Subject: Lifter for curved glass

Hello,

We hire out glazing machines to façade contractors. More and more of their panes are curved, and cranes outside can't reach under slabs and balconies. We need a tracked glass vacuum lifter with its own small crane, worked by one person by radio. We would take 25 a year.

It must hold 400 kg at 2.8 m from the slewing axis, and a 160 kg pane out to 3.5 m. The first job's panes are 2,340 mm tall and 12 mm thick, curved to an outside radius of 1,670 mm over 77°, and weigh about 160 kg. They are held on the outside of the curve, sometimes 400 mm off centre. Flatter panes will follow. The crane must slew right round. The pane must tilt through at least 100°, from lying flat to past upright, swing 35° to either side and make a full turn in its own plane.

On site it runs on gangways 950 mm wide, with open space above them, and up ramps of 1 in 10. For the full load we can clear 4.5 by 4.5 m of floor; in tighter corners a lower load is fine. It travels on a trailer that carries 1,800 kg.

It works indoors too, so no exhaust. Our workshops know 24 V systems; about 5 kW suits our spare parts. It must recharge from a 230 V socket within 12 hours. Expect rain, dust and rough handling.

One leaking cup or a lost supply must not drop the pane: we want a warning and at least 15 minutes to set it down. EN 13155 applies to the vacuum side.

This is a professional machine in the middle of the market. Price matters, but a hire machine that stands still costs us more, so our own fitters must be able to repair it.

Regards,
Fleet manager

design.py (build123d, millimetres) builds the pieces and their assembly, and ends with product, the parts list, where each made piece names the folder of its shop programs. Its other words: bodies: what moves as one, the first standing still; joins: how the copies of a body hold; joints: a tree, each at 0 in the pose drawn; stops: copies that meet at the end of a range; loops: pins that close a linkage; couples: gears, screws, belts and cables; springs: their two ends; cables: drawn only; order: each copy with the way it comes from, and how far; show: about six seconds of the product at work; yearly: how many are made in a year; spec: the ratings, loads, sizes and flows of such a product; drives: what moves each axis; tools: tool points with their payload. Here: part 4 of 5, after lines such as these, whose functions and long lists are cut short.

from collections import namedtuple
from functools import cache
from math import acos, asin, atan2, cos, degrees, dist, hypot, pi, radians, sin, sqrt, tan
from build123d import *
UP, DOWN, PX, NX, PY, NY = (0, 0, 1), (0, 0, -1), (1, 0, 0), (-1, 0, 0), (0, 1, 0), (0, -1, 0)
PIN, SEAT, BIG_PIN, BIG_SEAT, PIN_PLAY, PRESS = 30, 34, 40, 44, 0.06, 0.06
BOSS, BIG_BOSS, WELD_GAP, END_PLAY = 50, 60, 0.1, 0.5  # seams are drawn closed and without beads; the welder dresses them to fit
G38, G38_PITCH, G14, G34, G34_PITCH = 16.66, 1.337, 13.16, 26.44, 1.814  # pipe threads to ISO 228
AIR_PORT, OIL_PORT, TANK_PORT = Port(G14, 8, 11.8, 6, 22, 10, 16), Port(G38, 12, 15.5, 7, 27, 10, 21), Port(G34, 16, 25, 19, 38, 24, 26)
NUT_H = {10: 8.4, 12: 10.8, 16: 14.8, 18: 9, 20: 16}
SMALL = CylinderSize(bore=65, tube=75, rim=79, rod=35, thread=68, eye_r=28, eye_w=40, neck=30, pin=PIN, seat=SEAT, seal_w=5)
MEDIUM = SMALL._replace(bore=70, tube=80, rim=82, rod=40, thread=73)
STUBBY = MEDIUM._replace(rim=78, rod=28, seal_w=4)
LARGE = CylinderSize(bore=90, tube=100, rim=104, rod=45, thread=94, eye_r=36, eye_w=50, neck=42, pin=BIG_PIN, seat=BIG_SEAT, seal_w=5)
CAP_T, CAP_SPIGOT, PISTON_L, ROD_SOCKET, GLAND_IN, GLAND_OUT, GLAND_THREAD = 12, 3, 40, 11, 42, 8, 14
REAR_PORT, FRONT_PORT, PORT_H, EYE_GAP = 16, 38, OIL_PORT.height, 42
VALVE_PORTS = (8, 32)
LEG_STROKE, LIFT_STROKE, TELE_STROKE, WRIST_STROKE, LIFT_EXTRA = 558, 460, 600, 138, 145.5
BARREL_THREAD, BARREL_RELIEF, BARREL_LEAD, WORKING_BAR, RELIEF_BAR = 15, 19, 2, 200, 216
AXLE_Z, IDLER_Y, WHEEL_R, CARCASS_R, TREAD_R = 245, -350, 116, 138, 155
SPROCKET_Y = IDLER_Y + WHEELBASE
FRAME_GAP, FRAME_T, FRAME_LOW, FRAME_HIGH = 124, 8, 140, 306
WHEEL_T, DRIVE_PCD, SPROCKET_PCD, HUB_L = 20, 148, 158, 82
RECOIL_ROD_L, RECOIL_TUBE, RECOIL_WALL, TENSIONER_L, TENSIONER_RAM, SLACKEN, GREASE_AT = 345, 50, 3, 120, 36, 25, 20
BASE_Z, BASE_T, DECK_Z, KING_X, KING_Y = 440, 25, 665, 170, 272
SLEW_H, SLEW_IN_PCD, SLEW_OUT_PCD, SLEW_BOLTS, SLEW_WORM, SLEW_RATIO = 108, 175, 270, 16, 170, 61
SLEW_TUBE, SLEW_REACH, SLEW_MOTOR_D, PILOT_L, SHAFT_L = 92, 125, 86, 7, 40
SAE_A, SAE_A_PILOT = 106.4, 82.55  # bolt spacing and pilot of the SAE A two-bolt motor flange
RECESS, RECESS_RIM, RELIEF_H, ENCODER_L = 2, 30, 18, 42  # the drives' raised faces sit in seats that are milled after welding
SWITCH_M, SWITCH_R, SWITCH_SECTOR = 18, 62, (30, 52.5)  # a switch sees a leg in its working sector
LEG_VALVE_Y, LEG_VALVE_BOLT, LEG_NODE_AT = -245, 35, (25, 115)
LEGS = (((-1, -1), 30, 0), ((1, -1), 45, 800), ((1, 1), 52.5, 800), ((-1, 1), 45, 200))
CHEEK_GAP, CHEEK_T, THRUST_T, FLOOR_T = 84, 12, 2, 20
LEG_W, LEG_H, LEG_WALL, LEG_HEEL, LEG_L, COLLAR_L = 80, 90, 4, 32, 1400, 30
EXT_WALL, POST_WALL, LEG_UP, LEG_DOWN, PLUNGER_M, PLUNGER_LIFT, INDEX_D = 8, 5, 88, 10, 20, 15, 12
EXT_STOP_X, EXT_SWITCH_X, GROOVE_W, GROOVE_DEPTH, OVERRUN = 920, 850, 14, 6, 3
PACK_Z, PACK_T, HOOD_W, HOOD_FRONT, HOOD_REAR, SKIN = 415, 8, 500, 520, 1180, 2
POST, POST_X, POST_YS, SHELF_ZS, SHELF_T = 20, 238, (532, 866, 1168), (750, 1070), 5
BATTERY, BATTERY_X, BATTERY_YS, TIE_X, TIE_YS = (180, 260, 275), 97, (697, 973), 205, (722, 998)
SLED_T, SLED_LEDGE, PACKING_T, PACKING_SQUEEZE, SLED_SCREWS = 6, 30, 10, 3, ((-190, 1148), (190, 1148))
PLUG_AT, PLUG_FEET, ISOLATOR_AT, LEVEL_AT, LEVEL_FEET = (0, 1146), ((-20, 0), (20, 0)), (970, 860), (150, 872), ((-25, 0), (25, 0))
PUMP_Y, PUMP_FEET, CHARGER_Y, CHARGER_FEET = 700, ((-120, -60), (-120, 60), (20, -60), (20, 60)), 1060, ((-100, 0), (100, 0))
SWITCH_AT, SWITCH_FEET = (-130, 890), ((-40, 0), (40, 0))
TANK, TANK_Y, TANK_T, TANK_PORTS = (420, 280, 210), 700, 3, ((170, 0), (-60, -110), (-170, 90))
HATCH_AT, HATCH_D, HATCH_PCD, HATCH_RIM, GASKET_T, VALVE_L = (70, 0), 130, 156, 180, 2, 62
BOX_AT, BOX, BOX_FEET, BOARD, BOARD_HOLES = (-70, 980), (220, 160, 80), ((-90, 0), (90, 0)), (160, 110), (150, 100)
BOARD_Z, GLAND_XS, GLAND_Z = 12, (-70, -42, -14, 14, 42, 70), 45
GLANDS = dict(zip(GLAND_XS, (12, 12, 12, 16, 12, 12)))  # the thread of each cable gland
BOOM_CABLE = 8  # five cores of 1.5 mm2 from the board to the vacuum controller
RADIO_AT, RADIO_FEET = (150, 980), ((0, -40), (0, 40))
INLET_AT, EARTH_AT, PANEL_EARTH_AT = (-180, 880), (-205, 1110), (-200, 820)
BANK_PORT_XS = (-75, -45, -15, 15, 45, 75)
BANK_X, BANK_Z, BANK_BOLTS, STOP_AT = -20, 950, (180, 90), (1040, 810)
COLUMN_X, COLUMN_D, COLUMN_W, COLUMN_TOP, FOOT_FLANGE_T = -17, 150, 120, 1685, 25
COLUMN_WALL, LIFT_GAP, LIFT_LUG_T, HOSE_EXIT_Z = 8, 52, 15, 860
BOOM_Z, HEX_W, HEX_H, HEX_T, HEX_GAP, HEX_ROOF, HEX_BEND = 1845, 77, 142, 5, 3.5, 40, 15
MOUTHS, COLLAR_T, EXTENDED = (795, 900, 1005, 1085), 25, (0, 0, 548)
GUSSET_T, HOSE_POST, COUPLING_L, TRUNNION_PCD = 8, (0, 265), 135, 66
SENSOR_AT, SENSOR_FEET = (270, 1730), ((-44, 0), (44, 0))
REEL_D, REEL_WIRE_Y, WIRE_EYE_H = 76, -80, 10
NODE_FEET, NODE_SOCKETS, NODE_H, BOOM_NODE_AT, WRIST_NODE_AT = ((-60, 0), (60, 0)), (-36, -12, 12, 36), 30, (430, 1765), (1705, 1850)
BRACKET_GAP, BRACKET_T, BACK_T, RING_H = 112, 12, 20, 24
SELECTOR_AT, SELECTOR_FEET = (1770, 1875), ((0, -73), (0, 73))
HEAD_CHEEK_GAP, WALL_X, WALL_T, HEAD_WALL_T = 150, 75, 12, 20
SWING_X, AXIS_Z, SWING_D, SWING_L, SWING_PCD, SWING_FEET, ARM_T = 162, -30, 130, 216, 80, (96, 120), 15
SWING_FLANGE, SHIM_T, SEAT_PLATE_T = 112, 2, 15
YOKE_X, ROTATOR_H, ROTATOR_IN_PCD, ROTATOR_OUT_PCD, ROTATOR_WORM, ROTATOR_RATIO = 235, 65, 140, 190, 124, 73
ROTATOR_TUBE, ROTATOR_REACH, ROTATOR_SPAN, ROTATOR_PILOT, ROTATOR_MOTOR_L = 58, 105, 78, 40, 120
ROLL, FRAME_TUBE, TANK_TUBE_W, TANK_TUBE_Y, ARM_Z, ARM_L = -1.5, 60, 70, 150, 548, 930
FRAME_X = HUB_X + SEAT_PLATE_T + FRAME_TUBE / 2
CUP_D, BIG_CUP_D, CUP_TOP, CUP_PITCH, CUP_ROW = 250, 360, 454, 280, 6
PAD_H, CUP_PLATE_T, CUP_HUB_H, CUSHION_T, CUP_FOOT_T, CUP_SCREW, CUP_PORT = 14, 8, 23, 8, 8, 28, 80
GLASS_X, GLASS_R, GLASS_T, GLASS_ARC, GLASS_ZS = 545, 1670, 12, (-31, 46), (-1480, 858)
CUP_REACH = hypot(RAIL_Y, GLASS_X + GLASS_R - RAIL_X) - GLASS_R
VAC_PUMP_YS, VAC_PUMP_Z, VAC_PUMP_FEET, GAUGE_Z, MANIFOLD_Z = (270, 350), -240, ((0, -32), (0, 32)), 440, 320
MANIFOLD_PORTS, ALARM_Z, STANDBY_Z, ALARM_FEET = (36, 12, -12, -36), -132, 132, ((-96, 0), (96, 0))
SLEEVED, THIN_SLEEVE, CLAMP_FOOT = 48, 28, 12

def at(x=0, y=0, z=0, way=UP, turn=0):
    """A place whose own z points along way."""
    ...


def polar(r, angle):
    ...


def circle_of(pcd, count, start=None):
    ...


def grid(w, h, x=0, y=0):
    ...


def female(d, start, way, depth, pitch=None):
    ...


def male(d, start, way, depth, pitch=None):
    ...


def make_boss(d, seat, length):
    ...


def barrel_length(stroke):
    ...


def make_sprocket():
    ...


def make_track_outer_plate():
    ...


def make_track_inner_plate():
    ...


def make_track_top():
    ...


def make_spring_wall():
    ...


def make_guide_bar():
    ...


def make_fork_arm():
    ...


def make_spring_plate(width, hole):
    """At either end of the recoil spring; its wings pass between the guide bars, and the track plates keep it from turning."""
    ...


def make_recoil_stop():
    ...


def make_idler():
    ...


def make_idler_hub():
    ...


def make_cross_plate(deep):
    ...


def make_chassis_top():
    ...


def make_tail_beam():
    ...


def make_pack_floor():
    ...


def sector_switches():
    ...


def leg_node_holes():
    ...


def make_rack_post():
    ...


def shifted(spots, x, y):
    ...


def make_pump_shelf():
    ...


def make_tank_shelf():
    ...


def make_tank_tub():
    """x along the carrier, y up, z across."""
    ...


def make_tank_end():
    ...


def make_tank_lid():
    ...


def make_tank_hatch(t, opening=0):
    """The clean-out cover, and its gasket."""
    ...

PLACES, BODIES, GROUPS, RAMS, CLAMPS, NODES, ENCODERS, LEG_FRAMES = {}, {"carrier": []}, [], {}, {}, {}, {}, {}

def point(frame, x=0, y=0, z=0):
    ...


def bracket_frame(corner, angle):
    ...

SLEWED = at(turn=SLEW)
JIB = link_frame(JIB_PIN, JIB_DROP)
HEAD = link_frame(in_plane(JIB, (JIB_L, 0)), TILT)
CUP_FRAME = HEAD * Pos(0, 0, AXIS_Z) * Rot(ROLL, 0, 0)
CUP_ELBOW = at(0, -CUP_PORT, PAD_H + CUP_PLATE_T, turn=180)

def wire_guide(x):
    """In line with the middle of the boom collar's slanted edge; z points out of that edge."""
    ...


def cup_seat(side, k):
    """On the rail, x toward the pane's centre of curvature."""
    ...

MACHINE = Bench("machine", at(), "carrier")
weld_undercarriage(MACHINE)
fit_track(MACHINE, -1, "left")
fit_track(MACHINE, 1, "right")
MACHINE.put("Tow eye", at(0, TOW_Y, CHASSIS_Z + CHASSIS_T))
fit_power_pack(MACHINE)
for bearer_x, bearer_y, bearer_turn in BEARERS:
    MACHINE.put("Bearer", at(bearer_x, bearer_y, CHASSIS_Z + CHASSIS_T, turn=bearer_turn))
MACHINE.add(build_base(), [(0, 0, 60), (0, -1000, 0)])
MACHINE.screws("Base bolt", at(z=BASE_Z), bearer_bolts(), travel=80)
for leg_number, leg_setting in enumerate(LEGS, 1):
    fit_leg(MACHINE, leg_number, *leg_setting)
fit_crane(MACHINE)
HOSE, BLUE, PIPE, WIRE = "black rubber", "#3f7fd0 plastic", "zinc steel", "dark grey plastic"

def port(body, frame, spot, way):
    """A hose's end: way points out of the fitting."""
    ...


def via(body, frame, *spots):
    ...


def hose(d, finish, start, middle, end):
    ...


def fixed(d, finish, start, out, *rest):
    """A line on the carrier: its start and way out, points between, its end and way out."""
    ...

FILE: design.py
def valve_port(body, side, n):
    return port(body, RAMS[body].valve, (VALVE_PORTS[n > 0], 30 * side, 15), (0, side, 0))


def clamp(name, way, y=0, z=0):
    """Where a line leaves one of the hose clamps."""
    return port(*CLAMPS[name], (10 * way[0], y, z), way)


def socket(node, k):
    return port(*NODES[node], (NODE_SOCKETS[k], 0, NODE_H), UP)


def valve_tail(body):
    """The plug of a sensor or solenoid on a cylinder's valve."""
    return port(body, RAMS[body].valve, (-46, 0, 15), NX)


def up_the_column(x, y):
    """From under the chassis, through the slew drive and out of the column's side: the points between, and the end."""
    run = via("carrier", at(), (x, 256, 305 + y), (x, 80, 310 + y), (x, y, 415))
    run += via("column", SLEWED, (x - 8, y + 15, 760), (x + COLUMN_X - 5, -22, HOSE_EXIT_Z + y - 4), (x + COLUMN_X - 3, -60, HOSE_EXIT_Z + y))
    return run, clamp("column foot", NX, y, -x)

def lay_pack_lines():
    top, (front, rear) = PACK_Z + SLED_T + BATTERY[2] + 12, BATTERY_YS
    plug_y, plug_z = PLUG_AT[1], PACK_Z + SLED_T + SHELF_T + 12
    switched, live = [(SKIN - HOOD_W / 2 + 63, ISOLATOR_AT[0] + y, ISOLATOR_AT[1]) for y in (-18, 18)]
    fixed(13, HOSE, (9 - BATTERY_X, front - 100, top), PX, (BATTERY_X - 9, front - 100, top), NX)
    for side, colour, *onward in ((1, "red plastic", (-150, 1148, 748), (-145, 1090, 850), (-140, 1020, 860), live, PX),
                                  (-1, HOSE, (-172, 1148, 748), (-150, 1115, 880), (-120, 950, 950), (-130, 706, 950), PY)):
        x, y = side * BATTERY_X, plug_y - 9 * side
        fixed(13, HOSE, (x, front + 109, top), PY, (x, rear - 109, top), NY)
        fixed(13, colour, (x, rear + 109, top), PY, (x + 5, rear + 155, top - 18), (x + 25, y, top - 100), (120, y, plug_z + 55), (70, y, plug_z), PX)
        fixed(13, colour, (-75, y, plug_z), NX, (-150, y, plug_z + 80), *onward)
    fixed(13, "red plastic", switched, PX, (-100, 935, 850), (-60, 905, 815), (-85, 890, 806), PX)
    fixed(13, "red plastic", (-170, 890, 813), UP, (-170, 840, 925), (-170, 706, 950), PY)
    fixed(6, "red plastic", (-60, CHARGER_Y - 70, 790), NY, (-130, 968, 800), (live[0] - 5, live[1], live[2] - 5), DOWN)
    fixed(6, HOSE, (-20, CHARGER_Y - 70, 790), NY, (-35, 895, 800), (-87, 871, 802), PX)
    fixed(4, WIRE, (-130, 866, 812), NY, (-100, PUMP_Y + 82.5, SHELF_ZS[0] + 105), PY)  # the motor's thermal switch
    fixed(4, WIRE, (LEVEL_AT[0], LEVEL_AT[1] + 18, SHELF_ZS[1] + 14), PY, (RADIO_AT[0], RADIO_AT[1] - 75, SHELF_ZS[1] + 14), NY)
    fixed(7, HOSE, (-90, 871, 807), UP, (-100, 830, 915), (-130, 706, 958), PY)
    inlet = INLET_AT[0], HOOD_REAR - 30, INLET_AT[1]
    fixed(8, WIRE, inlet, NY, (-175, 1075, 835), (-125, CHARGER_Y, 785), NX)
    earth = *EARTH_AT, SHELF_ZS[0] + 14
    fixed(4, "green plastic", inlet, NY, (-200, 1114, 840), earth, UP)
    fixed(4, "green plastic", (PANEL_EARTH_AT[0], HOOD_REAR - SKIN - 14, PANEL_EARTH_AT[1]), NY, (-220, 1105, 860), (-222, 1070, 820), earth, UP)
    glands = [(BOX_AT[0] + x, BOX_AT[1] + BOX[1] / 2, SHELF_ZS[1] + GLAND_Z, 6 if m == 12 else BOOM_CABLE) for x, m in GLANDS.items()]
    runs = ([(-140, 1050, 900), (-110, 920, 870), (-90, 890, 813), UP], [(-112, 1050, 880), (-130, 914, 812), PY],
            [(-20, 1000, 1000), (110, 620, 950), (135, 520, 950), (120, 470, 950), (BANK_X + 105, 452, 950), PX],
            [(0, 1000, 985), (120, 610, 960), (190, 520, 830), (150, 470, 600), (60, 430, 360), (0, 330, 310), PY],
            [(60, 1085, 890), (150, 1045, 850), (HOOD_W / 2 - 45, *STOP_AT), NX])
    for (x, y, z, d), run in zip(glands, (*runs, None)):
        inside = [(x, BOX_AT[1] + 30, SHELF_ZS[1] + BOARD_Z + 14), UP, (x, y - 14, z), (x, y + 4, z), (x, y + 26, z)]
        inside[0] = (BOX_AT[0] + 0.75 * (x - BOX_AT[0]), *inside[0][1:])
        fixed(d, WIRE, *inside, *([(x, y + 68, z - 45), *run] if run else [(70, y + 70, z), (RADIO_AT[0], RADIO_AT[1] + 75, z), PY]))

    (suction_x, suction_y), (return_x, return_y), _ = shifted(TANK_PORTS, 0, TANK_Y)
    low = SHELF_ZS[1] - TANK_PORT.height
    fixed(28, HOSE, (suction_x, suction_y, low - VALVE_L), DOWN, (suction_x, PUMP_Y, SHELF_ZS[0] + 167), UP)
    fixed(14, HOSE, (170, PUMP_Y - 54, SHELF_ZS[0] + 105), NY, (168, 522, 885), (BANK_X + 117, 473, BANK_Z - 25), PX)
    fixed(20, HOSE, (return_x + 34, return_y, low - 24), PX, (115, 590, 1005), (165, 522, 980), (BANK_X + 117, 473, BANK_Z + 25), PX)
    works = [[(BANK_X + x, HOOD_FRONT - SKIN - z, BANK_Z - 72) for z in (25, 65)] for x in BANK_PORT_XS]
    for section, side in ((works[0], -1), (works[5], 1)):
        for spot, y in zip(section, (SPROCKET_Y + 20, SPROCKET_Y - 20)):
            fixed(14, HOSE, spot, DOWN, (side * 85, y + 10, 330), (side * 125, y, AXLE_Z + 6), (side * 166, y, AXLE_Z), (-side, 0, 0))
    for spot, y in zip(works[4], (10, -10)):
        fixed(10, HOSE, spot, DOWN, (35, 330, 620 + y), (30, 200, 605 + y), (38, 152, 605 + y), (125, 100, 605 + y), (176, 10, 600 + y),
             (235, y - 120, 600),
              (235, y - SLEW_WORM, BASE_Z + (SLEW_TUBE + SLEW_MOTOR_D) / 2 + 1 + RELIEF_H), UP)
    for y in (-12, 12):
        fixed(12, HOSE, (BANK_X - 105, 473, BANK_Z + 2 * y), NX, (-175 - y, 470, 880), (-60, 380, 640 + y), (-30, 200, 603 + y), (-38, 152, 603 + y),
             (-135, 70, 603 + y),
              (-135, -70, 603 + y), (-22, LEG_VALVE_Y + 26, 591 + 1.6 * y), PY)
    fixed(22, HOSE, (BANK_X - 60, HOOD_FRONT - 22, BANK_Z + 60), UP, (-20, 410, 1112), (70, 380, 1066), (102, 380, 970), (98, 380, 860),
          (30, 385, 760), (0, 370, 670), (0, -0.6, -0.8))
    hose(6, WIRE, port("carrier", at(), (0, 370, 670), (0, -0.6, -0.8)),
         via("carrier", at(), (-15, 200, 603), (-24, 146, 603), (-122, 62, 603), (-122, -62, 603), (-35, LEG_VALVE_Y + 30, 642),
             (-25, LEG_VALVE_Y - 75, 635)), socket(-1, 3))
    for spot, (x, y) in zip([spot for section in works[1:4] for spot in section], sorted(circle_of(22, 6))):
        run, end = up_the_column(x, y)
        hose(10, HOSE, port("carrier", at(), spot, DOWN), via("carrier", at(), (*spot[:2], 560), (2 * x, 430 - 2 * y, 390)) + run, end)
    hose(BOOM_CABLE, WIRE, port("carrier", at(), (0, 330, 310), NY), *up_the_column(0, 0))


def lay_leg_hoses():
    for k, ((i, j), angle, _) in enumerate(LEGS, 1):
        frame, hand, out = bracket_frame((i, j), angle), i * j, (i, 0, 0)
        for n in (-1, 1):
            start = port("carrier", at(), (54 * i, LEG_VALVE_Y + 12 * n, BASE_Z + (131 if j < 0 else 171)), out)
            if j < 0:
                run = via("carrier", at(), ((92 + 7 * n) * i, LEG_VALVE_Y - 55, 565))
                run += via(f"bracket {k}", frame, (25 + 10 * n, hand * 100, 620), (70 + 10 * n, hand * 95, 770))
                side = hand
            else:
                run = via("carrier", at(), (120 * i, LEG_VALVE_Y + 55 + 10 * n, 615), ((225 - 8 * n) * i, -90, 635), ((250 - 8 * n) * i, 130, 640))
                run += via(f"bracket {k}", frame, (50 + 10 * n, -hand * 100, 770))
                side = -hand
            hose(10, HOSE, start, run, valve_port(f"leg barrel {k}", side, n))


def lay_leg_leads():
    front = LEG_VALVE_Y - 85
    hose(6, WIRE, socket(-1, 3), via("carrier", at(), (0, front, 591)), socket(1, 3))
    hose(5, WIRE, socket(-1, 0), via("carrier", at(), (-62, front, 520), (-85, -260, 535), (-120, -205, 545), (-200, -180, 530)),
         port(*ENCODERS["Slew"], (0, 0, ENCODER_L), UP))
    for i in (-1, 1):
        hose(6, WIRE, socket(i, 2), via("carrier", at(), (55 * i, front + 5, 575), (72 * i, -285, 600)),
             port("carrier", at(), (48 * i, LEG_VALVE_Y - 20, BASE_Z + 185), (i, 0, 0)))
    for k, ((i, j), angle, _) in enumerate(LEGS, 1):
        frame, side, bracket = bracket_frame((i, j), angle), -i, f"bracket {k}"
        if j < 0:
            run = via("carrier", at(), (62 * i, front - 5, 550)) + via(bracket, frame, (5, side * 112, 620))
        else:
            run = via("carrier", at(), (68 * i, front + 5, 560), (100 * i, -240, 640), (220 * i, -100, 645), (262 * i, 120, 652))
        hose(4, WIRE, socket(i, 1), run + via(bracket, frame, (25, side * 88, 790), (-25, side * 40, 872)), valve_tail(f"leg barrel {k}"))
        under = [port(f"leg {k}", LEG_FRAMES[k], (x, -20, -LEG_H / 2 - 3), PX) for x in (220, EXT_SWITCH_X - 120)]
        hose(4, WIRE, socket(i, 1), run + via(bracket, frame, (130, side * 95, 545), (225, side * 75, 440)) + under
             + via(f"leg {k}", LEG_FRAMES[k], (EXT_SWITCH_X - 30, -68, -35)),
             port(f"leg {k}", LEG_FRAMES[k], (EXT_SWITCH_X, -LEG_W / 2 - NUT_H[SWITCH_M] - 12, 0), NY))
        deck, (x, y) = DECK_Z + BASE_T, sector_switches()[k - 1]
        rim = [(i * u, v, deck + 4) for u, v in (polar(218, a) for a in (-66, -40, -14, 12, 38))] * (j > 0)
        hose(4, WIRE, socket(i, 0), via("carrier", at(), (48 * i, front, 560), (58 * i, -270, deck), *rim, (x + 18 * i * j, y - 14, deck + 32)),
             port("carrier", at(), (x, y, deck + 12), UP))


def on(body, *spots):
    return via(body, SLEWED, *spots)


def lay_crane_hoses():
    for body, ram in RAMS.items():
        along = [port(body, ram.valve, (150, 0, 7 - PORT_H), PX), port(body, ram.elbow, (110, 0, 7 - PORT_H), NX)] if ram.length > 500 else []
        hose(8, PIPE, port(body, ram.valve, (62, 0, 15), PX), along, port(body, ram.elbow, (24, 0, 16), PX))

    # The sleeve, from clamp to clamp: one loop for each stage's stroke
    post = SLEWED * at(MOUTHS[2], HOSE_POST[0], BOOM_Z + HOSE_POST[1])
    hose(SLEEVED, HOSE, clamp("column foot", PX), on("column", (205, -100, 900), (270, -100, 1030), (205, -100, 1155)), clamp("column", NX))
    hose(SLEEVED, HOSE, clamp("column", PX), on("column", (-40, -120, 1420), (-45, -148, 1780)) + on("boom", (150, -135, 1915), (620, -110, 1925)),
         clamp("boom", NX))
    hose(SLEEVED, HOSE, clamp("boom", PX), on("boom", (785, -110, 1440)) + on("stage 1", (868, 0, 1305), (940, 115, 1440), (915, 100, 1630)),
         clamp("stage", NX))
    hose(SLEEVED, HOSE, clamp("stage", PX), on("stage 1", (950, -80, 1665), (1075, -90, 1510))
         + on("stage 2", (1180, -110, 1440), (1280, -125, 1560), (1235, -120, 1760), (1130, -130, 1900), (1060, -135, 2040)),
              port("stage 2", post, (35, -40, 0), NY))
    hose(SLEEVED, HOSE, port("stage 2", post, (COUPLING_L, 0, 0), PX), on("stage 2", (1200, -80, 2010), (1215, -170, 1750), (1215, -210, 1560))
         + on("stage 3", (1330, -125, 1465), (1490, -60, 1565)), clamp("wrist", NX))
    hose(SLEEVED, HOSE, clamp("wrist", PX), on("stage 3", (1800, -80, 1563), (1905, -130, 1360), (2045, -55, 1290), (2130, 55, 1385), (2030, 100, 1540)),
         clamp("selector", NX))

    # Branches to the lift cylinder, and to the three telescope cylinders: these share one pair of hoses, and a solenoid opens one at a time
    for n in (-1, 1):
        s = 6 * n
        hose(10, HOSE, clamp("column", NX, s, 14), on("column", (120, -135, 1190 + s), (195, -130 + s, 1080), (215 + s, -70, 930)),
             valve_port("lift barrel", 1, n))
        run = on("column", (-70, -100 + s, 1380), (-130 + s, -25, 1540), (-190 + s, 20, 1690), (-175 + s, 80, 1765 - s), (-60, 122, 1720 - s),
                 (10 - s, 120, 1585), (35 - s, 100, 1400), (115, 100, 1318 - s), (185 + s, 115, 1400))
        hose(10, HOSE, clamp("column", PX, s, -12), run + on("boom", (180 + s, 125, 1600), (150 + s, 165, 1800), (130 + s, 145, 2030)),
             valve_port("boom", 1, n))
        hose(10, HOSE, clamp("stage", PX, s, -10), on("stage 1", (888 - s, -80, 1725), (882 - s, -118, 1850), (857 - s, -128, 2000), (740, -112, 2062 - s),
             (330, -112, 2075 - s), (230, -122 + s, 2105)), valve_port("stage 1", -1, n))
        hose(10, HOSE, port("stage 2", post, (-40, s, 0), NX), on("stage 2", (935 + s, 50, 2110), (940 + s, 125, 2030), (905, 178, 1925 - s),
             (700, 180, 1900 - s), (365, 182, 1905 - s), (255, 192 - s, 1922)), valve_port("stage 2", 1, n))
    hose(5, WIRE, clamp("column foot", PX, -16), on("column", (130, -95, 790), (200, -45, 722)), valve_tail("lift barrel"))
    hose(6, WIRE, clamp("boom", NX, 16), on("boom", (660, -120, 1860), (520, -130, 1790)), socket("boom", 3))
    hose(5, WIRE, socket("boom", 0), on("boom", (330, -140, 1800), (120, -85, 1870), (70, -60, 1990), (15, 20, 2095)), valve_tail("boom"))
    hose(5, WIRE, clamp("stage", PX, 0, 4), on("stage 1", (888, -92, 1720), (882, -130, 1850), (857, -140, 2000), (740, -124, 2062),
         (330, -124, 2075), (150, -135, 2085), (120, -75, 2108)), valve_tail("stage 1"))
    hose(5, WIRE, port("stage 2", post, (-40, 0, 8), NX), on("stage 2", (935, 56, 2120), (940, 136, 2036), (905, 190, 1925), (700, 191, 1900),
         (365, 193, 1900), (170, 185, 1900), (138, 145, 1922)), valve_tail("stage 2"))
    hose(5, WIRE, clamp("boom", NX, -16), on("boom", (620, -100, 1885), (330, -100, 1840)),
         port("boom", SLEWED, (SENSOR_AT[0], -100, SENSOR_AT[1] + REEL_D / 2), UP))
    # The sensor's draw wire, through the eye on the boom collar to the one on the tip plate
    guide, tip = [SLEWED * at(z=BOOM_Z) * wire_guide(x) for x in (MOUTHS[0] - COLLAR_T / 2, MOUTHS[3] + sum(EXTENDED) - 1.5 * WIRE_EYE_H)]
    reel, eye = point(SLEWED, SENSOR_AT[0], REEL_WIRE_Y, SENSOR_AT[1] - REEL_D / 2), point(guide, z=WIRE_EYE_H)
    taut = [round(v, 4) for v in (Vector(eye) - Vector(reel)).normalized()]
    hose(1, "stainless steel", ["boom", reel, taut], [["boom", eye, taut], port("boom", guide, (COLLAR_T / 2, 0, WIRE_EYE_H), PX)],
         port("stage 3", tip, (0, 0, WIRE_EYE_H), NX))


def lay_wrist_hoses():
    x, z = SELECTOR_AT
    y, head = BRACKET_GAP / 2 + BRACKET_T + 20, SLEWED * HEAD
    outlet, *over_jib = [port("stage 3", SLEWED, (x, across, z), NY) for across in (y - 20, 10 - y)]
    over_jib += on("stage 3", (1830, -140, 1985), (1950, -105, 2065)) + via("jib", SLEWED * JIB, (260, -112, 70))
    hose(THIN_SLEEVE, HOSE, outlet, over_jib, clamp("head", NX))
    hose(BOOM_CABLE, WIRE, clamp("wrist", PX, 14), on("stage 3", (1734, -117, 1667), (1705, -125, 1780)), socket("wrist", 0))
    hose(6, WIRE, outlet, over_jib[:1] + on("stage 3", (1745, -125, 1868)), socket("wrist", 2))
    hose(5, WIRE, clamp("head", PX, -8), via("head", head, (135, -135, -70), (150, -170, -215)) + via("yoke", head, (225, -205, -195)),
         port(*ENCODERS["Rotator"], (0, 0, ENCODER_L), UP))
    for n in (-1, 1):
        s = 6 * n
        hose(10, HOSE, clamp("selector", PX, s), on("stage 3", (1815, 98, 1695 + s)), port("stage 3", SLEWED, (x + 2 * s, y, z - 125), DOWN))
        hose(12, HOSE, port("stage 3", SLEWED, (x + 2 * s, y, z + 250), UP), on("stage 3", (x + 20 + 2 * s, y, 2235), (1850, y, 2280 - 2 * s),
             (1915 - 2 * s, y, 2200))
             + on("jib", (1950 - 2 * s, y, 2070)), valve_port("tilt barrel", 1, -n))
        hose(12, HOSE, port("stage 3", SLEWED, (x - 32, y, z - 37.5 - 12.5 * n), NX),
             on("stage 3", (1708 + s, 100, 1780), (1755 + s, 110, 1620), (1835, 105, 1565 + s)),
             valve_port("jib barrel", -1, -n))
        hose(10, HOSE, clamp("head", PX, s, -6), via("head", head, (150, -112, AXIS_Z + 3 * s)), port("head", head, (SWING_X, -60, AXIS_Z + 20 * n), NY))
        motor = (YOKE_X + SEAT_PLATE_T + 1 - RELIEF_H, ROTATOR_REACH + ROTATOR_MOTOR_L - 30 + 10 * n, AXIS_Z - ROTATOR_WORM)
        hose(10, HOSE, clamp("head", PX, s, 6), via("head", head, (130 + s, -120, -110), (150 + s, -95, -245)) + via("yoke", head, (205 + s, 60, -285), (180, 185 + 10 * n, -205)),
             port("yoke", head, motor, NX))
    frame, back = SLEWED * CUP_FRAME, FRAME_X - FRAME_TUBE / 2
    in_sleeve = over_jib + [port(*CLAMPS["head"], (along, 0, 0), PX) for along in (-10, 10)]
    hose(BOOM_CABLE, WIRE, socket("wrist", 3), in_sleeve[1:] + via("head", head, (160, -120, AXIS_Z))
         + via("yoke", head, (222, -58, AXIS_Z + 5), (240, -18, AXIS_Z)) + via("cup frame", frame, (back, 0, 0)),
         port("cup frame", frame, (back + 30, 0, ALARM_Z + 25), UP))

    def lead(d, start, out, *rest):
        hose(d, WIRE, port("cup frame", frame, start, out), via("cup frame", frame, *rest[:-2]), port("cup frame", frame, *rest[-2:]))

    lead(6, (back + 55, 20, ALARM_Z + 25), UP, (back + 55, 20, STANDBY_Z - 25), DOWN)
    for y, side in zip(VAC_PUMP_YS, (-1, 1)):
        n, ports = 8 * side, back - AIR_PORT.height
        lead(6, (back + 70, 65, ALARM_Z + n), PX, (back + 88, 130, ALARM_Z + n), (back + 66, y - 55, -140 + n), (back - 20, y, -155),
             (back - 35, y, VAC_PUMP_Z + 46), UP)
        for x, end in ((back + 30, (ports - 12, side * (TANK_TUBE_Y - 11), MANIFOLD_Z + 64)),
                       (back + 38, (ports - 20, side * (TANK_TUBE_Y - 31.5), GAUGE_Z))):
            lead(4, (x, side * 75, ALARM_Z + 25), UP, (x, side * 96, 0), (x, side * 98, 250), (back, side * 95, end[2] - 25), end, (0, -side, 0))


def lay_vacuum_hoses():
    frame, x = SLEWED * CUP_FRAME, FRAME_X - FRAME_TUBE / 2 - AIR_PORT.height - 13

    def line(circuit, side, outlet, end, *spots):
        start = port("cup frame", frame, (x, circuit * TANK_TUBE_Y + 26 * side, MANIFOLD_Z + MANIFOLD_PORTS[outlet]), (0, side, 0))
        hose(11, BLUE if circuit > 0 else HOSE, start, via("cup frame", frame, *spots), end)

    def cup(glass):
        return port("cup frame", frame * glass * CUP_ELBOW, (24, 0, 16), PX)

    near, far = ([cup(cup_seat(side, k) * at(CUP_REACH, way=NX)) for k in range(CUP_ROW)] for side in (1, -1))
    pumps = [port("cup frame", frame, (x - 72, y, VAC_PUMP_Z + 42), UP) for y in VAC_PUMP_YS]
    line(1, 1, 0, near[1], (340, 380, 430), (420, 445, 475), (490, 445, 370), (505, 440, 170))
    line(1, 1, 1, near[3], (345, 410, 240), (305, 440, 30), (215, 440, -195), (240, 440, -345), (420, 450, -490))
    line(1, 1, 2, near[5], (350, 330, 240), (400, 440, -100), (440, 445, -560), (520, 455, -990), (535, 440, -1135), (440, 440, -1240), (320, 440, -1185),
         (350, 440, -1025), (440, 440, -960))
    line(1, 1, 3, pumps[1], (290, 330, 150), (245, 350, -80))
    line(1, -1, 0, cup(at(GLASS_X, 0, ARM_Z, NX)), (370, 70, 390), (465, 90, 445))
    for outlet, k in ((1, 0), (2, 2), (3, 4)):
        z = CUP_TOP - k * CUP_PITCH - CUP_PORT
        line(1, -1, outlet, far[k], (400, 10, 340 - 30 * outlet), (440 + 12 * outlet, -190, z + 20 * (k > 0) - 10))
    line(-1, 1, 0, near[0], (255, 120, 395), (300, 340, 480), (330, 465, 620), (410, 470, 655), (485, 450, 580), (510, 440, 440))
    line(-1, 1, 1, near[2], (275, 130, 350), (320, 420, 190), (350, 462, 20), (465, 455, -160))
    line(-1, 1, 2, near[4], (420, 0, 200), (450, 280, -560), (350, 350, -760), (385, 445, -790), (450, 450, -730))
    line(-1, 1, 3, pumps[0], (275, 110, 275), (265, 280, 160), (240, 280, -80))
    line(-1, -1, 0, cup(at(GLASS_X, 0, -ARM_Z, NX)), (370, -240, 320), (430, -120, 100), (450, 90, -450), (490, 90, -590))
    line(-1, -1, 2, far[3], (345, -260, 260), (350, -450, 30), (560, -595, -225), (590, -625, -455), (605, -625, -610), (530, -505, -530),
         (495, -330, -530), (510, -275, -490))
    for outlet, k in ((1, 1), (3, 5)):
        z = CUP_TOP - k * CUP_PITCH - CUP_PORT
        line(-1, -1, outlet, far[k], (350, -280 + 14 * outlet, 240 - 10 * outlet), *[(415, -235, -500)] * (k == 5), (410, -270 + 14 * outlet, z + 20),
             (480, -265, z - 30))


lay_pack_lines()
lay_leg_hoses()
lay_leg_leads()
lay_crane_hoses()
lay_wrist_hoses()
lay_vacuum_hoses()


# ---------------------------------------------------------------- parts list

S690, S355, S235, C45, ALLOY, WEAR = "structural steel S690", "structural steel S355", "mild steel S235", "steel C45", "alloy steel 42CrMo4", "wear steel 450 HB"
IRON, ALU, POM, NBR, TPU, BRONZE = "cast iron", "aluminium 6061-T6", "acetal (POM)", "rubber NBR", "TPU", "phosphor bronze"
RED, BLACK, YELLOW, ZINC, CHROME, RUBBER = "#b5161c paint", "#17181b paint", "#c9a51a paint", "zinc steel", "chrome", "black rubber"
TRAVEL_DRIVE = "hydraulic travel motor with planetary gearbox 30:1 and spring brake, 800 Nm"
SLEW_DRIVE, SLEW_MOTOR = "9 inch slewing drive, worm gearbox 61:1", "orbital hydraulic motor 80 cm3, SAE A, 150 Nm, with 140 bar cross-port relief valve"
ROTATOR, ROTATOR_MOTOR = "7 inch slewing drive, worm gearbox 73:1, 2200 Nm", "orbital hydraulic motor 50 cm3, 75 Nm, with 110 bar cross-port relief valve"
TENSIONER = "grease cylinder track tensioner, ram 36, with filling and bleed valve"
SWING_ACTUATOR = "helical hydraulic rotary actuator 3000 Nm, 80 degrees between its end stops, with holding valve"
PLUNGER = "spring-loaded index plunger M20 x 1.5, hardened pin 12"
ORIGIN = (0, 0, 0)
OIL_STUD, TANK_STUD = [male(G38, ORIGIN, DOWN, OIL_PORT.stud, G38_PITCH)], [male(G34, ORIGIN, DOWN, TANK_PORT.stud, G34_PITCH)]
BOX_THREADS = [*[female(4, (x, y, BOX[2]), DOWN, 14) for x, y in grid(BOX[0] - 16, BOX[1] - 16)],
               *[female(3, (x, y, BOARD_Z), DOWN, 8) for x, y in grid(*BOARD_HOLES)], *[female(6, (x, y, 0), UP, 12) for x, y in BOX_FEET],
               *[female(m, (x, BOX[1] / 2, GLAND_Z), NY, 3, 1.5) for x, m in GLANDS.items()]]


def made(folder, material, finish, **more):
    return {"folder": folder, "material": material, "finish": finish, **more}


def bought(name, finish, material, grams, **more):
    return {"bought": name, "finish": finish, "material": material, "grams": grams, **more}


def barrel_thread(size, stroke):
    return [female(size.thread, (0, 0, barrel_length(stroke)), DOWN, BARREL_THREAD, 1.5)]


def gland_thread(size, neck=0):
    return [male(size.thread, (0, 0, -GLAND_THREAD), UP, GLAND_THREAD + neck - 4, 1.5)]


def case_threads(pcd, count, m, shaft, span, motor_m, depth):
    x, y, z = shaft
    return [*[female(m, (u, v, -RECESS), UP, 2 * m) for u, v in circle_of(pcd, count)], female(20, (-x - 10, y, z), PX, 20, 1.5),
            *[female(motor_m, (x, y + s * span / 2, z), NX, depth) for s in (-1, 1)]]


PIECES = {
    "Chassis top": made("chassis_top", S355, BLACK),
    "Nose plate": made("nose_plate", S355, BLACK),
    "Cross plate": made("cross_plate", S355, BLACK),
    "Track inner plate": made("track_inner_plate", S355, BLACK),
    "Track outer plate": made("track_outer_plate", S355, BLACK),
    "Guide bar": made("guide_bar", S355, BLACK),
    "Spring wall": made("spring_wall", S355, BLACK),
    "Spring seat": made("spring_seat", S355, BLACK),
    "Recoil stop": made("recoil_stop", S355, BLACK),
    "Track top": made("track_top", S355, BLACK),
    "Tail beam": made("tail_beam", S355, BLACK),
    "Pack floor": made("pack_floor", S355, BLACK),
    "Rack post": made("rack_post", S235, BLACK),
    "Pump shelf": made("pump_shelf", S235, BLACK),
    "Tank shelf": made("tank_shelf", S235, BLACK),
    "Tank tub": made("tank_tub", S235, BLACK),
    "Tank end": made("tank_end", S235, BLACK),
    "Tank lid": made("tank_lid", S235, BLACK),
    "Tank hatch": made("tank_hatch", S235, BLACK),
    "Hatch gasket": made("hatch_gasket", NBR, RUBBER),
    "Sprocket": made("sprocket", WEAR, BLACK),
    "Idler": made("idler", S355, BLACK),
    "Idler hub": made("idler_hub", S355, BLACK),
    "Hinge boss": made("hinge_boss", S355, RED),
    "Fork yoke": made("fork_yoke", S355, BLACK),
    "Fork arm": made("fork_arm", S355, BLACK),
    "Idler axle": made("idler_axle", ALLOY, "blackened steel"),
    "Recoil spring": made("recoil_spring", "spring steel", BLACK),
    "Roller": made("roller", C45, BLACK),
    "Roller axle": made("roller_axle", ALLOY, "blackened steel"),
    "Bearer": made("bearer", S355, RED),
    "Base plate": made("base_plate", S355, RED),
    "Base wall": made("base_wall", S355, RED),
    "Deck": made("deck", S690, RED),
    "Slew cover": made("slew_cover", S235, BLACK),
    "King sleeve": made("king_sleeve", S355, RED),
    "Bracket floor": made("bracket_floor", S355, RED),
    "Bracket top": made("bracket_top", S355, RED),
    "Bracket cheek": made("bracket_cheek", S355, RED),
    "Leg tube": made("leg_tube", S355, RED),
    "Leg collar": made("leg_collar", S355, RED),
    "Top strap": made("top_strap", S355, RED),
    "Bottom strap": made("bottom_strap", S355, RED),
    "Leg lug": made("leg_lug", S355, RED),
    "Leg extension": made("leg_extension", S690, RED),
    "Leg cap": made("leg_cap", S355, RED),
    "Leg post": made("leg_post", S355, RED),
    "Foot sleeve": made("foot_sleeve", S355, ZINC),
    "Foot plate": made("foot_plate", S355, RED),
    "Foot lug": made("foot_lug", S355, RED),
    "Battery tray": made("battery_tray", S235, BLACK),
    "Battery sled": made("battery_sled", S235, BLACK),
    "Battery packing": made("battery_packing", "foam", RUBBER),
    "Battery clamp": made("battery_clamp", S235, BLACK),
    "Control board": made("control_board", "FR4", "green plastic"),
    "Front panel": made("front_panel", S235, BLACK),
    "Rear panel": made("rear_panel", S235, BLACK),
    "Left panel": made("left_panel", S235, BLACK),
    "Right panel": made("right_panel", S235, BLACK),
    "Vent frame": made("vent_frame", S235, BLACK),
    "Hood roof": made("hood_roof", S235, BLACK),
    "Hood tail": made("hood_tail", S235, BLACK),
    "Hood side": made("hood_side", S235, BLACK),
    "Hood handle": made("hood_handle", S235, BLACK),
    "Leg barrel": made("leg_barrel", S355, RED, threads=barrel_thread(MEDIUM, LEG_STROKE)),
    "Telescope barrel": made("telescope_barrel", S355, BLACK, threads=barrel_thread(SMALL, TELE_STROKE)),
    "Wrist barrel": made("wrist_barrel", S355, RED, threads=barrel_thread(STUBBY, WRIST_STROKE)),
    "Lift barrel": made("lift_barrel", S355, BLACK, threads=barrel_thread(LARGE, LIFT_STROKE)),
    "Cylinder cap": made("cylinder_cap", S355, RED),
    "Telescope cap": made("telescope_cap", S355, BLACK),
    "Lift cap": made("lift_cap", S355, BLACK),
    "Leg stop": made("leg_stop", S355, "steel"),
    "Lift stop": made("lift_stop", S355, "steel"),
    "Telescope stop": made("telescope_stop", S355, "steel"),
    "Cylinder eye": made("cylinder_eye", S355, RED),
    "Telescope eye": made("cylinder_eye", S355, BLACK),
    "Lift eye": made("lift_eye", S355, BLACK),
    "Cylinder gland": made("cylinder_gland", C45, RED, threads=gland_thread(MEDIUM)),
    "Telescope gland": made("telescope_gland", C45, BLACK, threads=gland_thread(SMALL, COLLAR_T)),
    "Wrist gland": made("wrist_gland", C45, RED, threads=gland_thread(STUBBY)),
    "Lift gland": made("lift_gland", C45, BLACK, threads=gland_thread(LARGE)),
    "Cylinder piston": made("cylinder_piston", IRON, "cast iron"),
    "Telescope piston": made("telescope_piston", IRON, "cast iron"),
    "Wrist piston": made("wrist_piston", IRON, "cast iron"),
    "Lift piston": made("lift_piston", IRON, "cast iron"),
    "Leg rod": made("leg_rod", S355, CHROME),
    "Telescope rod": made("telescope_rod", S355, CHROME),
    "Short telescope rod": made("short_telescope_rod", S355, CHROME),
    "Wrist rod": made("wrist_rod", S355, CHROME),
    "Lift rod": made("lift_rod", S355, CHROME),
    "Port boss": made("port_boss", S355, BLACK),
    "Tank boss": made("tank_boss", S355, BLACK),
    "Vacuum boss": made("vacuum_boss", S355, YELLOW),
    "King pin": made("king_pin", ALLOY, ZINC),
    "Leg pin": made("leg_pin", ALLOY, ZINC),
    "Lug pin": made("lug_pin", ALLOY, ZINC),
    "Lift foot pin": made("lift_foot_pin", ALLOY, ZINC),
    "Lift head pin": made("lift_head_pin", ALLOY, ZINC),
    "Jib pin": made("jib_pin", ALLOY, ZINC),
    "Anchor pin": made("anchor_pin", ALLOY, ZINC),
    "Tilt anchor pin": made("tilt_anchor_pin", ALLOY, ZINC),
    "Rocker pin": made("rocker_pin", ALLOY, ZINC),
    "Link pin": made("link_pin", ALLOY, ZINC),
    "Tilt pin": made("tilt_pin", ALLOY, ZINC),
    "Pin washer": made("pin_washer", C45, ZINC),
    "Big pin washer": made("big_pin_washer", C45, ZINC),
    "Spacer": made("spacer", S355, RED),
    "Short spacer": made("short_spacer", S355, RED),
    "Long spacer": made("long_spacer", S355, RED),
    "Column foot": made("column_foot", S355, BLACK),
    "Column tube": made("column_tube", S355, BLACK),
    "Column cap": made("column_cap", S355, BLACK),
    "Column packer": made("column_packer", S355, BLACK),
    "Column cheek": made("column_cheek", S355, BLACK),
    "Lift lug": made("lift_lug", S355, BLACK),
    "Trunnion": made("trunnion", ALLOY, RED),
    "Boom half": made("boom_half", WEAR, BLACK),
    "First stage half": made("first_stage_half", WEAR, BLACK),
    "Second stage half": made("second_stage_half", WEAR, BLACK),
    "Third stage half": made("third_stage_half", WEAR, BLACK),
    "Boom collar": made("boom_collar", WEAR, BLACK),
    "First stage collar": made("first_stage_collar", WEAR, BLACK),
    "Second stage collar": made("second_stage_collar", WEAR, BLACK),
    "Tip plate": made("tip_plate", S355, BLACK),
    "Tip rib": made("tip_rib", S355, BLACK),
    "Side rib": made("side_rib", WEAR, BLACK),
    "Boom rib": made("boom_rib", WEAR, BLACK),
    "First stage rib": made("first_stage_rib", WEAR, BLACK),
    "Second stage rib": made("second_stage_rib", WEAR, BLACK),
    "First stage tail plate": made("first_stage_tail_plate", S355, BLACK),
    "Second stage tail plate": made("second_stage_tail_plate", S355, BLACK),
    "Third stage tail plate": made("third_stage_tail_plate", S355, BLACK),
    "Boom lug": made("boom_lug", WEAR, BLACK),
    "Jib lug": made("jib_lug", S355, RED),
    "Boom gusset": made("boom_gusset", S355, BLACK),
    "Gusset boss": made("gusset_boss", S355, BLACK),
    "Trunnion boss": made("trunnion_boss", S355, BLACK),
    "Boom belly": made("boom_belly", S355, BLACK),
    "First stage wear pad": made("first_stage_wear_pad", POM, "black plastic"),
    "Second stage wear pad": made("second_stage_wear_pad", POM, "black plastic"),
    "Third stage wear pad": made("third_stage_wear_pad", POM, "black plastic"),
    "First stage tail pad": made("first_stage_tail_pad", POM, "black plastic"),
    "Second stage tail pad": made("second_stage_tail_pad", POM, "black plastic"),
    "Third stage tail pad": made("third_stage_tail_pad", POM, "black plastic"),
    "Wrist back": made("wrist_back", S355, RED),
    "Wrist cheek": made("wrist_cheek", S355, RED),
    "Pivot ring": made("pivot_ring", S355, RED),
    "Jib tube": made("jib_tube", S355, RED),
    "Jib plate": made("jib_plate", S355, RED),

    "Jib boss": made("jib_boss", S355, RED),
    "Tilt boss": made("tilt_boss", S355, RED),
    "Rocker": made("rocker", S355, RED),
    "Tilt link": made("tilt_link", S355, RED),
    "Head wall": made("head_wall", S355, RED),
    "Head cheek": made("head_cheek", S355, RED),
    "Yoke plate": made("yoke_plate", S355, RED),
    "Yoke arm": made("yoke_arm", S355, RED),
    "Yoke shim": made("yoke_shim", S235, ZINC),
    "Frame hub": made("frame_hub", S355, RED),
    "Vacuum tank": made("vacuum_tank", S355, YELLOW),
    "Frame arm": made("frame_arm", S355, RED),
    "Pump bracket": made("pump_bracket", S355, RED),
    "Slider": made("slider", S355, RED),
    "Rail sleeve": made("rail_sleeve", S355, BLACK),
    "Hose tab": made("hose_tab", S355, BLACK),
    "Rail": made("rail", ALU, "aluminium"),
    "Cup web": made("cup_web", S355, BLACK),
    "Big cup web": made("big_cup_web", S355, BLACK),
    "Cup foot": made("cup_foot", S355, BLACK),
    "Cup cushion": made("cup_cushion", "rubber EPDM", RUBBER),
    "Cup plate": made("cup_plate", ALU, BLACK),
    "Big cup plate": made("big_cup_plate", ALU, YELLOW),
    "Drive screw": {"bought": "ISO4762 M10x20"},
    "Flange screw": {"bought": "ISO4762 M10x30"},
    "Motor screw": {"bought": "ISO4762 M12x30"},
    "Actuator screw": {"bought": "ISO4762 M12x35"},
    "Piston screw": {"bought": "ISO4762 M16x40"},
    "Short screw": {"bought": "ISO4762 M8x20"},
    "Medium screw": {"bought": "ISO4762 M8x25"},
    "Long screw": {"bought": "ISO4762 M8x40"},
    "Selector screw": {"bought": "ISO4762 M8x45"},
    "Small screw": {"bought": "ISO4762 M6x16"},
    "Pad screw": {"bought": "ISO4762 M6x20"},
    "Plug screw": {"bought": "ISO4762 M6x35"},
    "Lid screw": {"bought": "ISO4762 M4x16"},
    "Board screw": {"bought": "ISO4762 M3x8"},
    "Panel screw": {"bought": "ISO7380 M6x12"},
    "Pin screw": {"bought": "ISO10642 M8x20"},
    "Pin bolt": {"bought": "ISO4017 M8x16"},
    "Clamp bolt": {"bought": "ISO4017 M8x25"},
    "Stop bolt": {"bought": "ISO4017 M12x20"},
    "Flange bolt": {"bought": "ISO4017 M12x25"},
    "Rotator bolt": {"bought": "ISO4017 M12x35"},
    "Tip bolt": {"bought": "ISO4017 M16x45"},
    "Slew bolt": {"bought": "ISO4017 M16x50"},
    "Base bolt": {"bought": "ISO4017 M16x70"},
    "Foot bolt": {"bought": "ISO4017 M16x100"},
    "Lock nut": {"bought": "ISO7040 M16"},
    "Tie nut": {"bought": "ISO7040 M10"},
    "Dowel": {"bought": "ISO2338 10x30"},
    "Recoil rod": {"bought": "ROD M16x345"},
    "Battery tie": {"bought": "ROD M10x315"},
    "Cylinder gland ring": {"bought": "ORING 65x3"},
    "Telescope gland ring": {"bought": "ORING 60x3"},
    "Cylinder piston ring": {"bought": "ORING 40x2"},
    "Telescope piston ring": {"bought": "ORING 35x2"},
    "Wrist piston ring": {"bought": "ORING 28x2"},
    "Lift piston ring": {"bought": "ORING 45x2"},
    "Lift gland ring": {"bought": "ORING 85x3"},
    "Cable gland": {"bought": "GLAND M12"},
    "Big cable gland": {"bought": "GLAND M16"},
    "Track belt": bought("rubber track belt 180 x 72 x 32", RUBBER, "rubber NR", 24000),
    "Travel motor": bought(TRAVEL_DRIVE, BLACK, IRON, 13000, threads=[female(10, (x, y, 0), UP, 14) for x, y in circle_of(DRIVE_PCD, 6)]),
    "Travel hub": bought(TRAVEL_DRIVE, BLACK, IRON, 8000,
        threads=[female(10, (x, y, (FRAME_GAP - WHEEL_T) / 2), DOWN, 14) for x, y in circle_of(SPROCKET_PCD, 6)]),
    "Tensioner barrel": bought(TENSIONER, BLACK, C45, 1000, threads=[female(16, ORIGIN, UP, 28)]),
    "Tensioner ram": bought(TENSIONER, CHROME, C45, 550, threads=[female(16, (0, 0, TENSIONER_L), DOWN, 25)]),
    "Tow eye": bought("eye bolt DIN 580 M16", BLACK, C45, 280, threads=[male(16, ORIGIN, DOWN, 27)]),
    "Slew case": bought(SLEW_DRIVE, BLACK, IRON, 24000,
        threads=case_threads(SLEW_IN_PCD, SLEW_BOLTS, 16, (SLEW_REACH, -SLEW_WORM, SLEW_TUBE / 2 + 1), SAE_A, 12, 20)),
    "Slew ring": bought(SLEW_DRIVE, BLACK, ALLOY, 23000,
        threads=[female(16, (x, y, SLEW_H + RECESS), DOWN, 32) for x, y in circle_of(SLEW_OUT_PCD, SLEW_BOLTS)]),
    "Slew worm": bought(SLEW_DRIVE, "steel", ALLOY, 2000),
    "Slew motor": bought(SLEW_MOTOR, BLACK, IRON, 5800),
    "Slew motor shaft": bought(SLEW_MOTOR, "steel", ALLOY, 500),
    "Rotator case": bought(ROTATOR, RED, IRON, 10500,
        threads=case_threads(ROTATOR_IN_PCD, 8, 12, (ROTATOR_REACH, -ROTATOR_WORM, ROTATOR_TUBE / 2 + 1), ROTATOR_SPAN, 8, 14)),
    "Rotator ring": bought(ROTATOR, RED, ALLOY, 8000,
        threads=[female(12, (x, y, ROTATOR_H + RECESS), DOWN, 24) for x, y in circle_of(ROTATOR_OUT_PCD, 8)]),
    "Rotator worm": bought(ROTATOR, "steel", ALLOY, 1000),
    "Rotator motor": bought(ROTATOR_MOTOR, RED, IRON, 2700),
    "Rotator motor shaft": bought(ROTATOR_MOTOR, "steel", ALLOY, 250),
    "Swing housing": bought(SWING_ACTUATOR, RED, S355, 13000,
        threads=[female(12, (WALL_X + HEAD_WALL_T - SWING_X, y, z), PX, 20) for y, z in grid(*SWING_FEET)]),
    "Swing shaft": bought(SWING_ACTUATOR, RED, ALLOY, 11000,
        threads=[female(12, (x, y, -way[2] * SWING_L / 2), way, 24) for way in (UP, DOWN) for x, y in circle_of(SWING_PCD, 6)]),
    "Leg valves": bought("four-section solenoid valve bank 24 V, 20 l/min", BLACK, IRON, 9000,
        threads=[female(8, (x, 0, 0), UP, 18) for x in (-LEG_VALVE_BOLT, LEG_VALVE_BOLT)] + [female(6, spot, PY, 10) for spot in leg_node_holes()]),
    "Valve bank": bought("six-section proportional valve bank 24 V, RS-485, with 216 bar relief, dump valve and gauges", "blackened steel", IRON, 16000,
        threads=[female(8, (x, y, 0), UP, 18) for x, y in grid(*BANK_BOLTS)]),
    "Selector": bought("solenoid selector valve 24 V, four circuits", ZINC, C45, 3200),
    "Holding valve": bought("double counterbalance valve G3/8, 280 bar, banjo mounted", ZINC, C45, 750, threads=OIL_STUD),
    "Load valve": bought("double counterbalance valve G3/8, 280 bar, with pressure sensor 24 V, RS-485", ZINC, C45, 850, threads=OIL_STUD),
    "Leg lock valve": bought("double pilot-operated check valve G3/8, 350 bar, with differential pressure sensor 24 V", ZINC, C45, 850, threads=OIL_STUD),
    "Stage valve": bought("double counterbalance valve G3/8, 280 bar, with shut-off solenoid 24 V 18 W", ZINC, C45, 950, threads=OIL_STUD),
    "Suction tail": bought("ball valve G3/4 with suction strainer and tail for 19 mm hose", ZINC, "brass C360", 290, threads=TANK_STUD),
    "Drain cock": bought("drain ball valve G3/4 with capped hose tail", ZINC, "brass C360", 250, threads=TANK_STUD),
    "Return filter": bought("in-line return filter G3/4, 25 micron, with check valve", "aluminium", ALU, 450, threads=TANK_STUD),
    "Oil elbow": bought("adjustable stud elbow G3/8, 24 degree cone", ZINC, C45, 80, threads=OIL_STUD),
    "Cup elbow": bought("hose elbow G1/4", ZINC, "brass C360", 50, threads=[male(G14, ORIGIN, DOWN, 8, G38_PITCH)]),
    "Plunger nut": bought("weld nut M20 x 1.5", RED, S235, 58, threads=[female(PLUNGER_M, ORIGIN, UP, 16, 1.5)]),
    "Stop nut": bought("weld nut M12", RED, S235, 15, threads=[female(12, ORIGIN, UP, NUT_H[12])]),
    "Switch nut": bought("weld nut M18 x 1", RED, S235, 17, threads=[female(SWITCH_M, ORIGIN, UP, NUT_H[SWITCH_M], 1)]),
    "Clamp nut": bought("weld nut M10", BLACK, S235, 10, threads=[female(10, ORIGIN, UP, NUT_H[10])]),
    "Plunger body": bought(PLUNGER, ZINC, C45, 70, threads=[male(PLUNGER_M, ORIGIN, DOWN, FLOOR_T, 1.5)]),
    "Plunger pin": bought(PLUNGER, "black plastic", C45, 55),
    "Lock pin": bought("drop-in locking pin 20 x 45, quenched and tempered, with ball detent and lanyard", ZINC, ALLOY, 190),
    "Swing lever": bought("weld-on lever 10 x 120 with ball knob", "#801418 paint", S235, 80),
    "Clamp lever": bought("clamping lever M10 x 26 with dog point and ball knob", "black plastic", C45, 140, threads=[male(10, ORIGIN, DOWN, 20)]),
    "Battery": bought("sealed AGM traction battery 6 V 225 Ah", "black plastic", "PP", 30000),
    "Battery plug": bought("two-pole battery socket and plug 24 V 320 A", "grey plastic", "PC V0", 380),
    "Isolator": bought("battery isolator switch 24 V 300 A with removable key, M22 x 1.5", "black plastic", "PA6 V0", 300,
        threads=[male(22, ORIGIN, UP, 14, 1.5)]),
    "Power unit": bought("DC series motor 24 V 4 kW with thermal switch and gear pump, 10 l/min at 200 bar, 20 l/min at 70 bar", "dark grey paint", C45, 30000,
        threads=[female(8, (x, y, 0), UP, 18) for x, y in PUMP_FEET]),
    "Charger": bought("battery charger 230 V to 24 V 25 A with 30 A output fuse", "aluminium", ALU, 3000,
        threads=[female(6, (x, y, 0), UP, 12) for x, y in CHARGER_FEET]),
    "Contactor": bought("contactor 24 V 250 A with negative post and fuses of 250 A and 15 A", "black plastic", "PBT-GF30 V0", 800,
        threads=[female(6, (x, y, 0), UP, 12) for x, y in SWITCH_FEET]),
    "Mains inlet": bought("mains inlet 230 V with earth and 6.3 A fuse, IP44, M22 x 1.5", "black plastic", "PA6 V0", 50,
        threads=[male(22, ORIGIN, DOWN, 30, 1.5)]),
    "Earth stud": bought("weld-on earth stud M6 with nut and toothed washer", ZINC, S235, 10),
    "Pump shelf trim": bought("rubber edge trim, cut to length", RUBBER, "rubber EPDM", 20),
    "Tank shelf trim": bought("rubber edge trim for 5 mm sheet", RUBBER, "rubber EPDM", 24),
    "Front panel trim": bought("rubber edge trim for 4 mm sheet", RUBBER, "rubber EPDM", 16),
    "Column grommet": bought("rubber grommet for a 50 mm hole", RUBBER, "rubber EPDM", 6),
    "Hose clamp": bought("weld-on lined hose clamp 48 mm", BLACK, S235, 140),
    "Small hose clamp": bought("weld-on lined hose clamp 28 mm", BLACK, S235, 90),
    "Filler": bought("filler breather M30 x 1.5 with strainer and dipstick", "black plastic", "PA6", 150, threads=[male(30, ORIGIN, DOWN, 8, 1.5)]),
    "Control box": bought("enclosure 220 x 160 x 80, IP65, with brass inserts", "#e8a020 plastic", "PC V0", 450, threads=BOX_THREADS),
    "Control lid": bought("enclosure lid 220 x 160 with gasket", "#e8a020 plastic", "PC V0", 170),
    "Receiver": bought("radio remote receiver 24 V 3 W, RS-485", "#e8a020 plastic", "PC", 700,
        threads=[female(6, (x, y, 0), UP, 12) for x, y in RADIO_FEET]),
    "Level sensor": bought("two-axis tilt sensor 24 V 1 W, RS-485", "black plastic", ALU, 120, threads=[female(6, (x, y, 0), UP, 12) for x, y in LEVEL_FEET]),
    "Stop button": bought("emergency stop button 22 mm, two break contacts, 24 V 6 A", "red plastic", "PA6", 90, threads=[male(22, ORIGIN, DOWN, 45, 1.5)]),
    "Panel nut": bought("lock nut M22 x 1.5", ZINC, C45, 25, threads=[female(22, ORIGIN, UP, 8, 1.5)]),
    "Hose coupling": bought("twin hose and cable coupling on an M22 x 1.5 stud", ZINC, C45, 350, threads=[male(22, ORIGIN, DOWN, 40, 1.5)]),
    "Boom sensor": bought("boom length and angle sensor with 3 m draw wire, 24 V 1 W, RS-485", "black plastic", ALU, 500),
    "Wire eye": bought("weld-on eye 6 mm", BLACK, S235, 4),
    "Bus node": bought("RS-485 input and output module 24 V, IP67, with 4 coil drivers of 2 A and 8 inputs on M12 sockets, 16 A L-coded feed-through",
        "black plastic", "PBT-GF30 V0", 220),
    "Encoder": bought("absolute multiturn magnetic encoder 36 mm, 24 V 1 W, RS-485, M20 x 1.5", "black plastic", ALU, 140,
        threads=[male(20, ORIGIN, DOWN, 18, 1.5)]),
    "Sector switch": bought("inductive switch M18 x 1 x 45, 24 V, with lock nut", ZINC, "brass C360", 60, threads=[male(SWITCH_M, ORIGIN, DOWN, 33, 1)]),
    "Extension switch": bought("inductive switch M18 x 1 x 24, 24 V, with lock nut", ZINC, "brass C360", 35, threads=[male(SWITCH_M, ORIGIN, DOWN, 12, 1)]),
    "Vacuum pump": bought("vacuum pump 24 V 60 W with check valve and water trap", "#801418 paint", ALU, 2200,
        threads=[female(6, (x, y, 0), UP, 12) for x, y in VAC_PUMP_FEET]),
    "Vacuum gauge": bought("vacuum gauge 63 mm G1/4 with sensor 24 V, 4 to 20 mA", "stainless steel", "stainless steel 304", 200,
        threads=[male(G14, ORIGIN, DOWN, 8, G38_PITCH)]),
    "Vacuum alarm": bought("two-circuit vacuum controller 24 V 2 W, RS-485, with fused pump outputs, charger, warning sounder and lamp", "black plastic",
        "PC V0", 450),
    "Stand-by battery": bought("NiMH stand-by battery 24 V 2 Ah in a case, with fuse", "black plastic", "PC V0", 1200),
    "Manifold": bought("vacuum manifold G1/4 with bistable 3/2 solenoid valve 24 V 5 W, vacuum sensor and self-closing couplings", "aluminium", ALU, 320,
        threads=[male(G14, ORIGIN, DOWN, 8, G38_PITCH)]),
    "Cup pad": bought("rubber suction pad 250 mm", RUBBER, "rubber EPDM", 750),
    "Big cup pad": bought("rubber suction pad 360 mm", RUBBER, "rubber EPDM", 1550),
    "Cylinder rod seal": bought("polyurethane U-ring rod seal 40 x 46 x 5", RUBBER, TPU, 2),
    "Cylinder wiper": bought("polyurethane lip wiper 40 x 46 x 4/8", RUBBER, TPU, 2),
    "Cylinder guide band": bought("split guide band of bronze-filled PTFE 40 x 43 x 15", "brown plastic", "PTFE", 7, flexible=True),
    "Cylinder piston seal": bought("polyurethane piston seal 70 x 62 x 6", RUBBER, TPU, 6),
    "Cylinder back-up ring": bought("back-up ring of 90 Shore NBR 65 x 70 x 1.4", RUBBER, NBR, 1),
    "Telescope rod seal": bought("polyurethane U-ring rod seal 35 x 41 x 5", RUBBER, TPU, 2),
    "Telescope wiper": bought("polyurethane lip wiper 35 x 41 x 4/8", RUBBER, TPU, 2),
    "Telescope guide band": bought("split guide band of bronze-filled PTFE 35 x 38 x 15", "brown plastic", "PTFE", 6, flexible=True),
    "Telescope piston seal": bought("polyurethane piston seal 65 x 57 x 6", RUBBER, TPU, 5),
    "Telescope back-up ring": bought("back-up ring of 90 Shore NBR 60 x 65 x 1.4", RUBBER, NBR, 1),
    "Lift rod seal": bought("polyurethane U-ring rod seal 45 x 51 x 5", RUBBER, TPU, 3),
    "Lift wiper": bought("polyurethane lip wiper 45 x 51 x 4/8", RUBBER, TPU, 2),
    "Lift guide band": bought("split guide band of bronze-filled PTFE 45 x 48 x 15", "brown plastic", "PTFE", 8, flexible=True),
    "Lift piston seal": bought("polyurethane piston seal 90 x 82 x 6", RUBBER, TPU, 8),
    "Lift back-up ring": bought("back-up ring of 90 Shore NBR 85 x 90 x 1.4", RUBBER, NBR, 1),
    "Wrist rod seal": bought("polyurethane U-ring rod seal 28 x 34 x 4", RUBBER, TPU, 1),
    "Wrist wiper": bought("polyurethane lip wiper 28 x 34 x 4/8", RUBBER, TPU, 1),
    "Wrist guide band": bought("split guide band of bronze-filled PTFE 28 x 31 x 15", "brown plastic", "PTFE", 5, flexible=True),
    "Bush": bought("PTFE-lined wrapped bronze bush 30 x 34 x 25", "bronze", BRONZE, 44),
    "Wheel bush": bought("wrapped CuSn8 bush with grease pockets 30 x 34 x 25", "bronze", BRONZE, 44),
    "Shaft seal": bought("shaft seal with dust lip 30 x 40 x 7", RUBBER, NBR, 7),
    "Eye bush": bought("PTFE-lined wrapped bronze bush 30 x 34 x 40", "bronze", BRONZE, 70),
    "Link bush": bought("PTFE-lined wrapped bronze bush 30 x 34 x 15", "bronze", BRONZE, 26),
    "Big bush": bought("PTFE-lined wrapped bronze bush 40 x 44 x 50", "bronze", BRONZE, 116),
    "Short big bush": bought("PTFE-lined wrapped bronze bush 40 x 44 x 20", "bronze", BRONZE, 46),
    "Flat washer": bought("large washer 8.4 x 40 x 3", ZINC, S235, 28),
    "Cup screw": bought("shoulder screw ISO 7379 10 x 16, M8", "blackened steel", ALLOY, 22, threads=[male(8, (0, 0, -16), DOWN, 13)]),
    "Pad washer": bought("large washer ISO 7093 6.4 x 18 x 1.6", ZINC, S235, 3),
    "Rail plug": bought("ribbed tube plug 50 x 5", "grey plastic", "TPE", 12),
    "Stop pin": bought("heavy spring pin ISO 8752 8 x 70", ZINC, "spring steel", 17),
    "Thrust washer": bought("bronze thrust washer 41 x 62 x 2", "bronze", BRONZE, 30),
    "Pane": bought("curved laminated glass pane, 12 mm", "clear", "glass", 159000, prop=True),
}

if __name__ == "__main__":
    assembly = Compound(children=[
        *[place * make_chassis_top() for place in PLACES["Chassis top"]],  # Chassis top
        *[place * make_cross_plate(False) for place in PLACES["Nose plate"]],  # Nose plate
        *[place * make_cross_plate(True) for place in PLACES["Cross plate"]],  # Cross plate
        *[place * make_track_inner_plate() for place in PLACES["Track inner plate"]],  # Track inner plate
        *[place * make_track_outer_plate() for place in PLACES["Track outer plate"]],  # Track outer plate
        *[place * make_guide_bar() for place in PLACES["Guide bar"]],  # Guide bar
        *[place * make_spring_wall() for place in PLACES["Spring wall"]],  # Spring wall
        *[place * make_spring_plate(FRAME_GAP - END_PLAY, 16) for place in PLACES["Spring seat"]],  # Spring seat
        *[place * make_recoil_stop() for place in PLACES["Recoil stop"]],  # Recoil stop
        *[place * make_track_top() for place in PLACES["Track top"]],  # Track top
        *[place * make_tail_beam() for place in PLACES["Tail beam"]],  # Tail beam
        *[place * make_pack_floor() for place in PLACES["Pack floor"]],  # Pack floor
        *[place * make_rack_post() for place in PLACES["Rack post"]],  # Rack post
        *[place * make_pump_shelf() for place in PLACES["Pump shelf"]],  # Pump shelf
        *[place * make_tank_shelf() for place in PLACES["Tank shelf"]],  # Tank shelf
        *[place * make_tank_tub() for place in PLACES["Tank tub"]],  # Tank tub
        *[place * make_tank_end() for place in PLACES["Tank end"]],  # Tank end
        *[place * make_tank_lid() for place in PLACES["Tank lid"]],  # Tank lid
        *[place * make_tank_hatch(SHELF_T) for place in PLACES["Tank hatch"]],  # Tank hatch
        *[place * make_tank_hatch(GASKET_T, HATCH_D) for place in PLACES["Hatch gasket"]],  # Hatch gasket
        *[place * make_sprocket() for place in PLACES["Sprocket"]],  # Sprocket
        *[place * make_idler() for place in PLACES["Idler"]],  # Idler
        *[place * make_idler_hub() for place in PLACES["Idler hub"]],  # Idler hub
        *[place * make_boss(BOSS, SEAT, HUB_L) for place in PLACES["Hinge boss"]],  # Hinge boss
        *[place * make_spring_plate(FRAME_GAP - 10, 16.5) for place in PLACES["Fork yoke"]],  # Fork yoke
        *[place * make_fork_arm() for place in PLACES["Fork arm"]],  # Fork arm
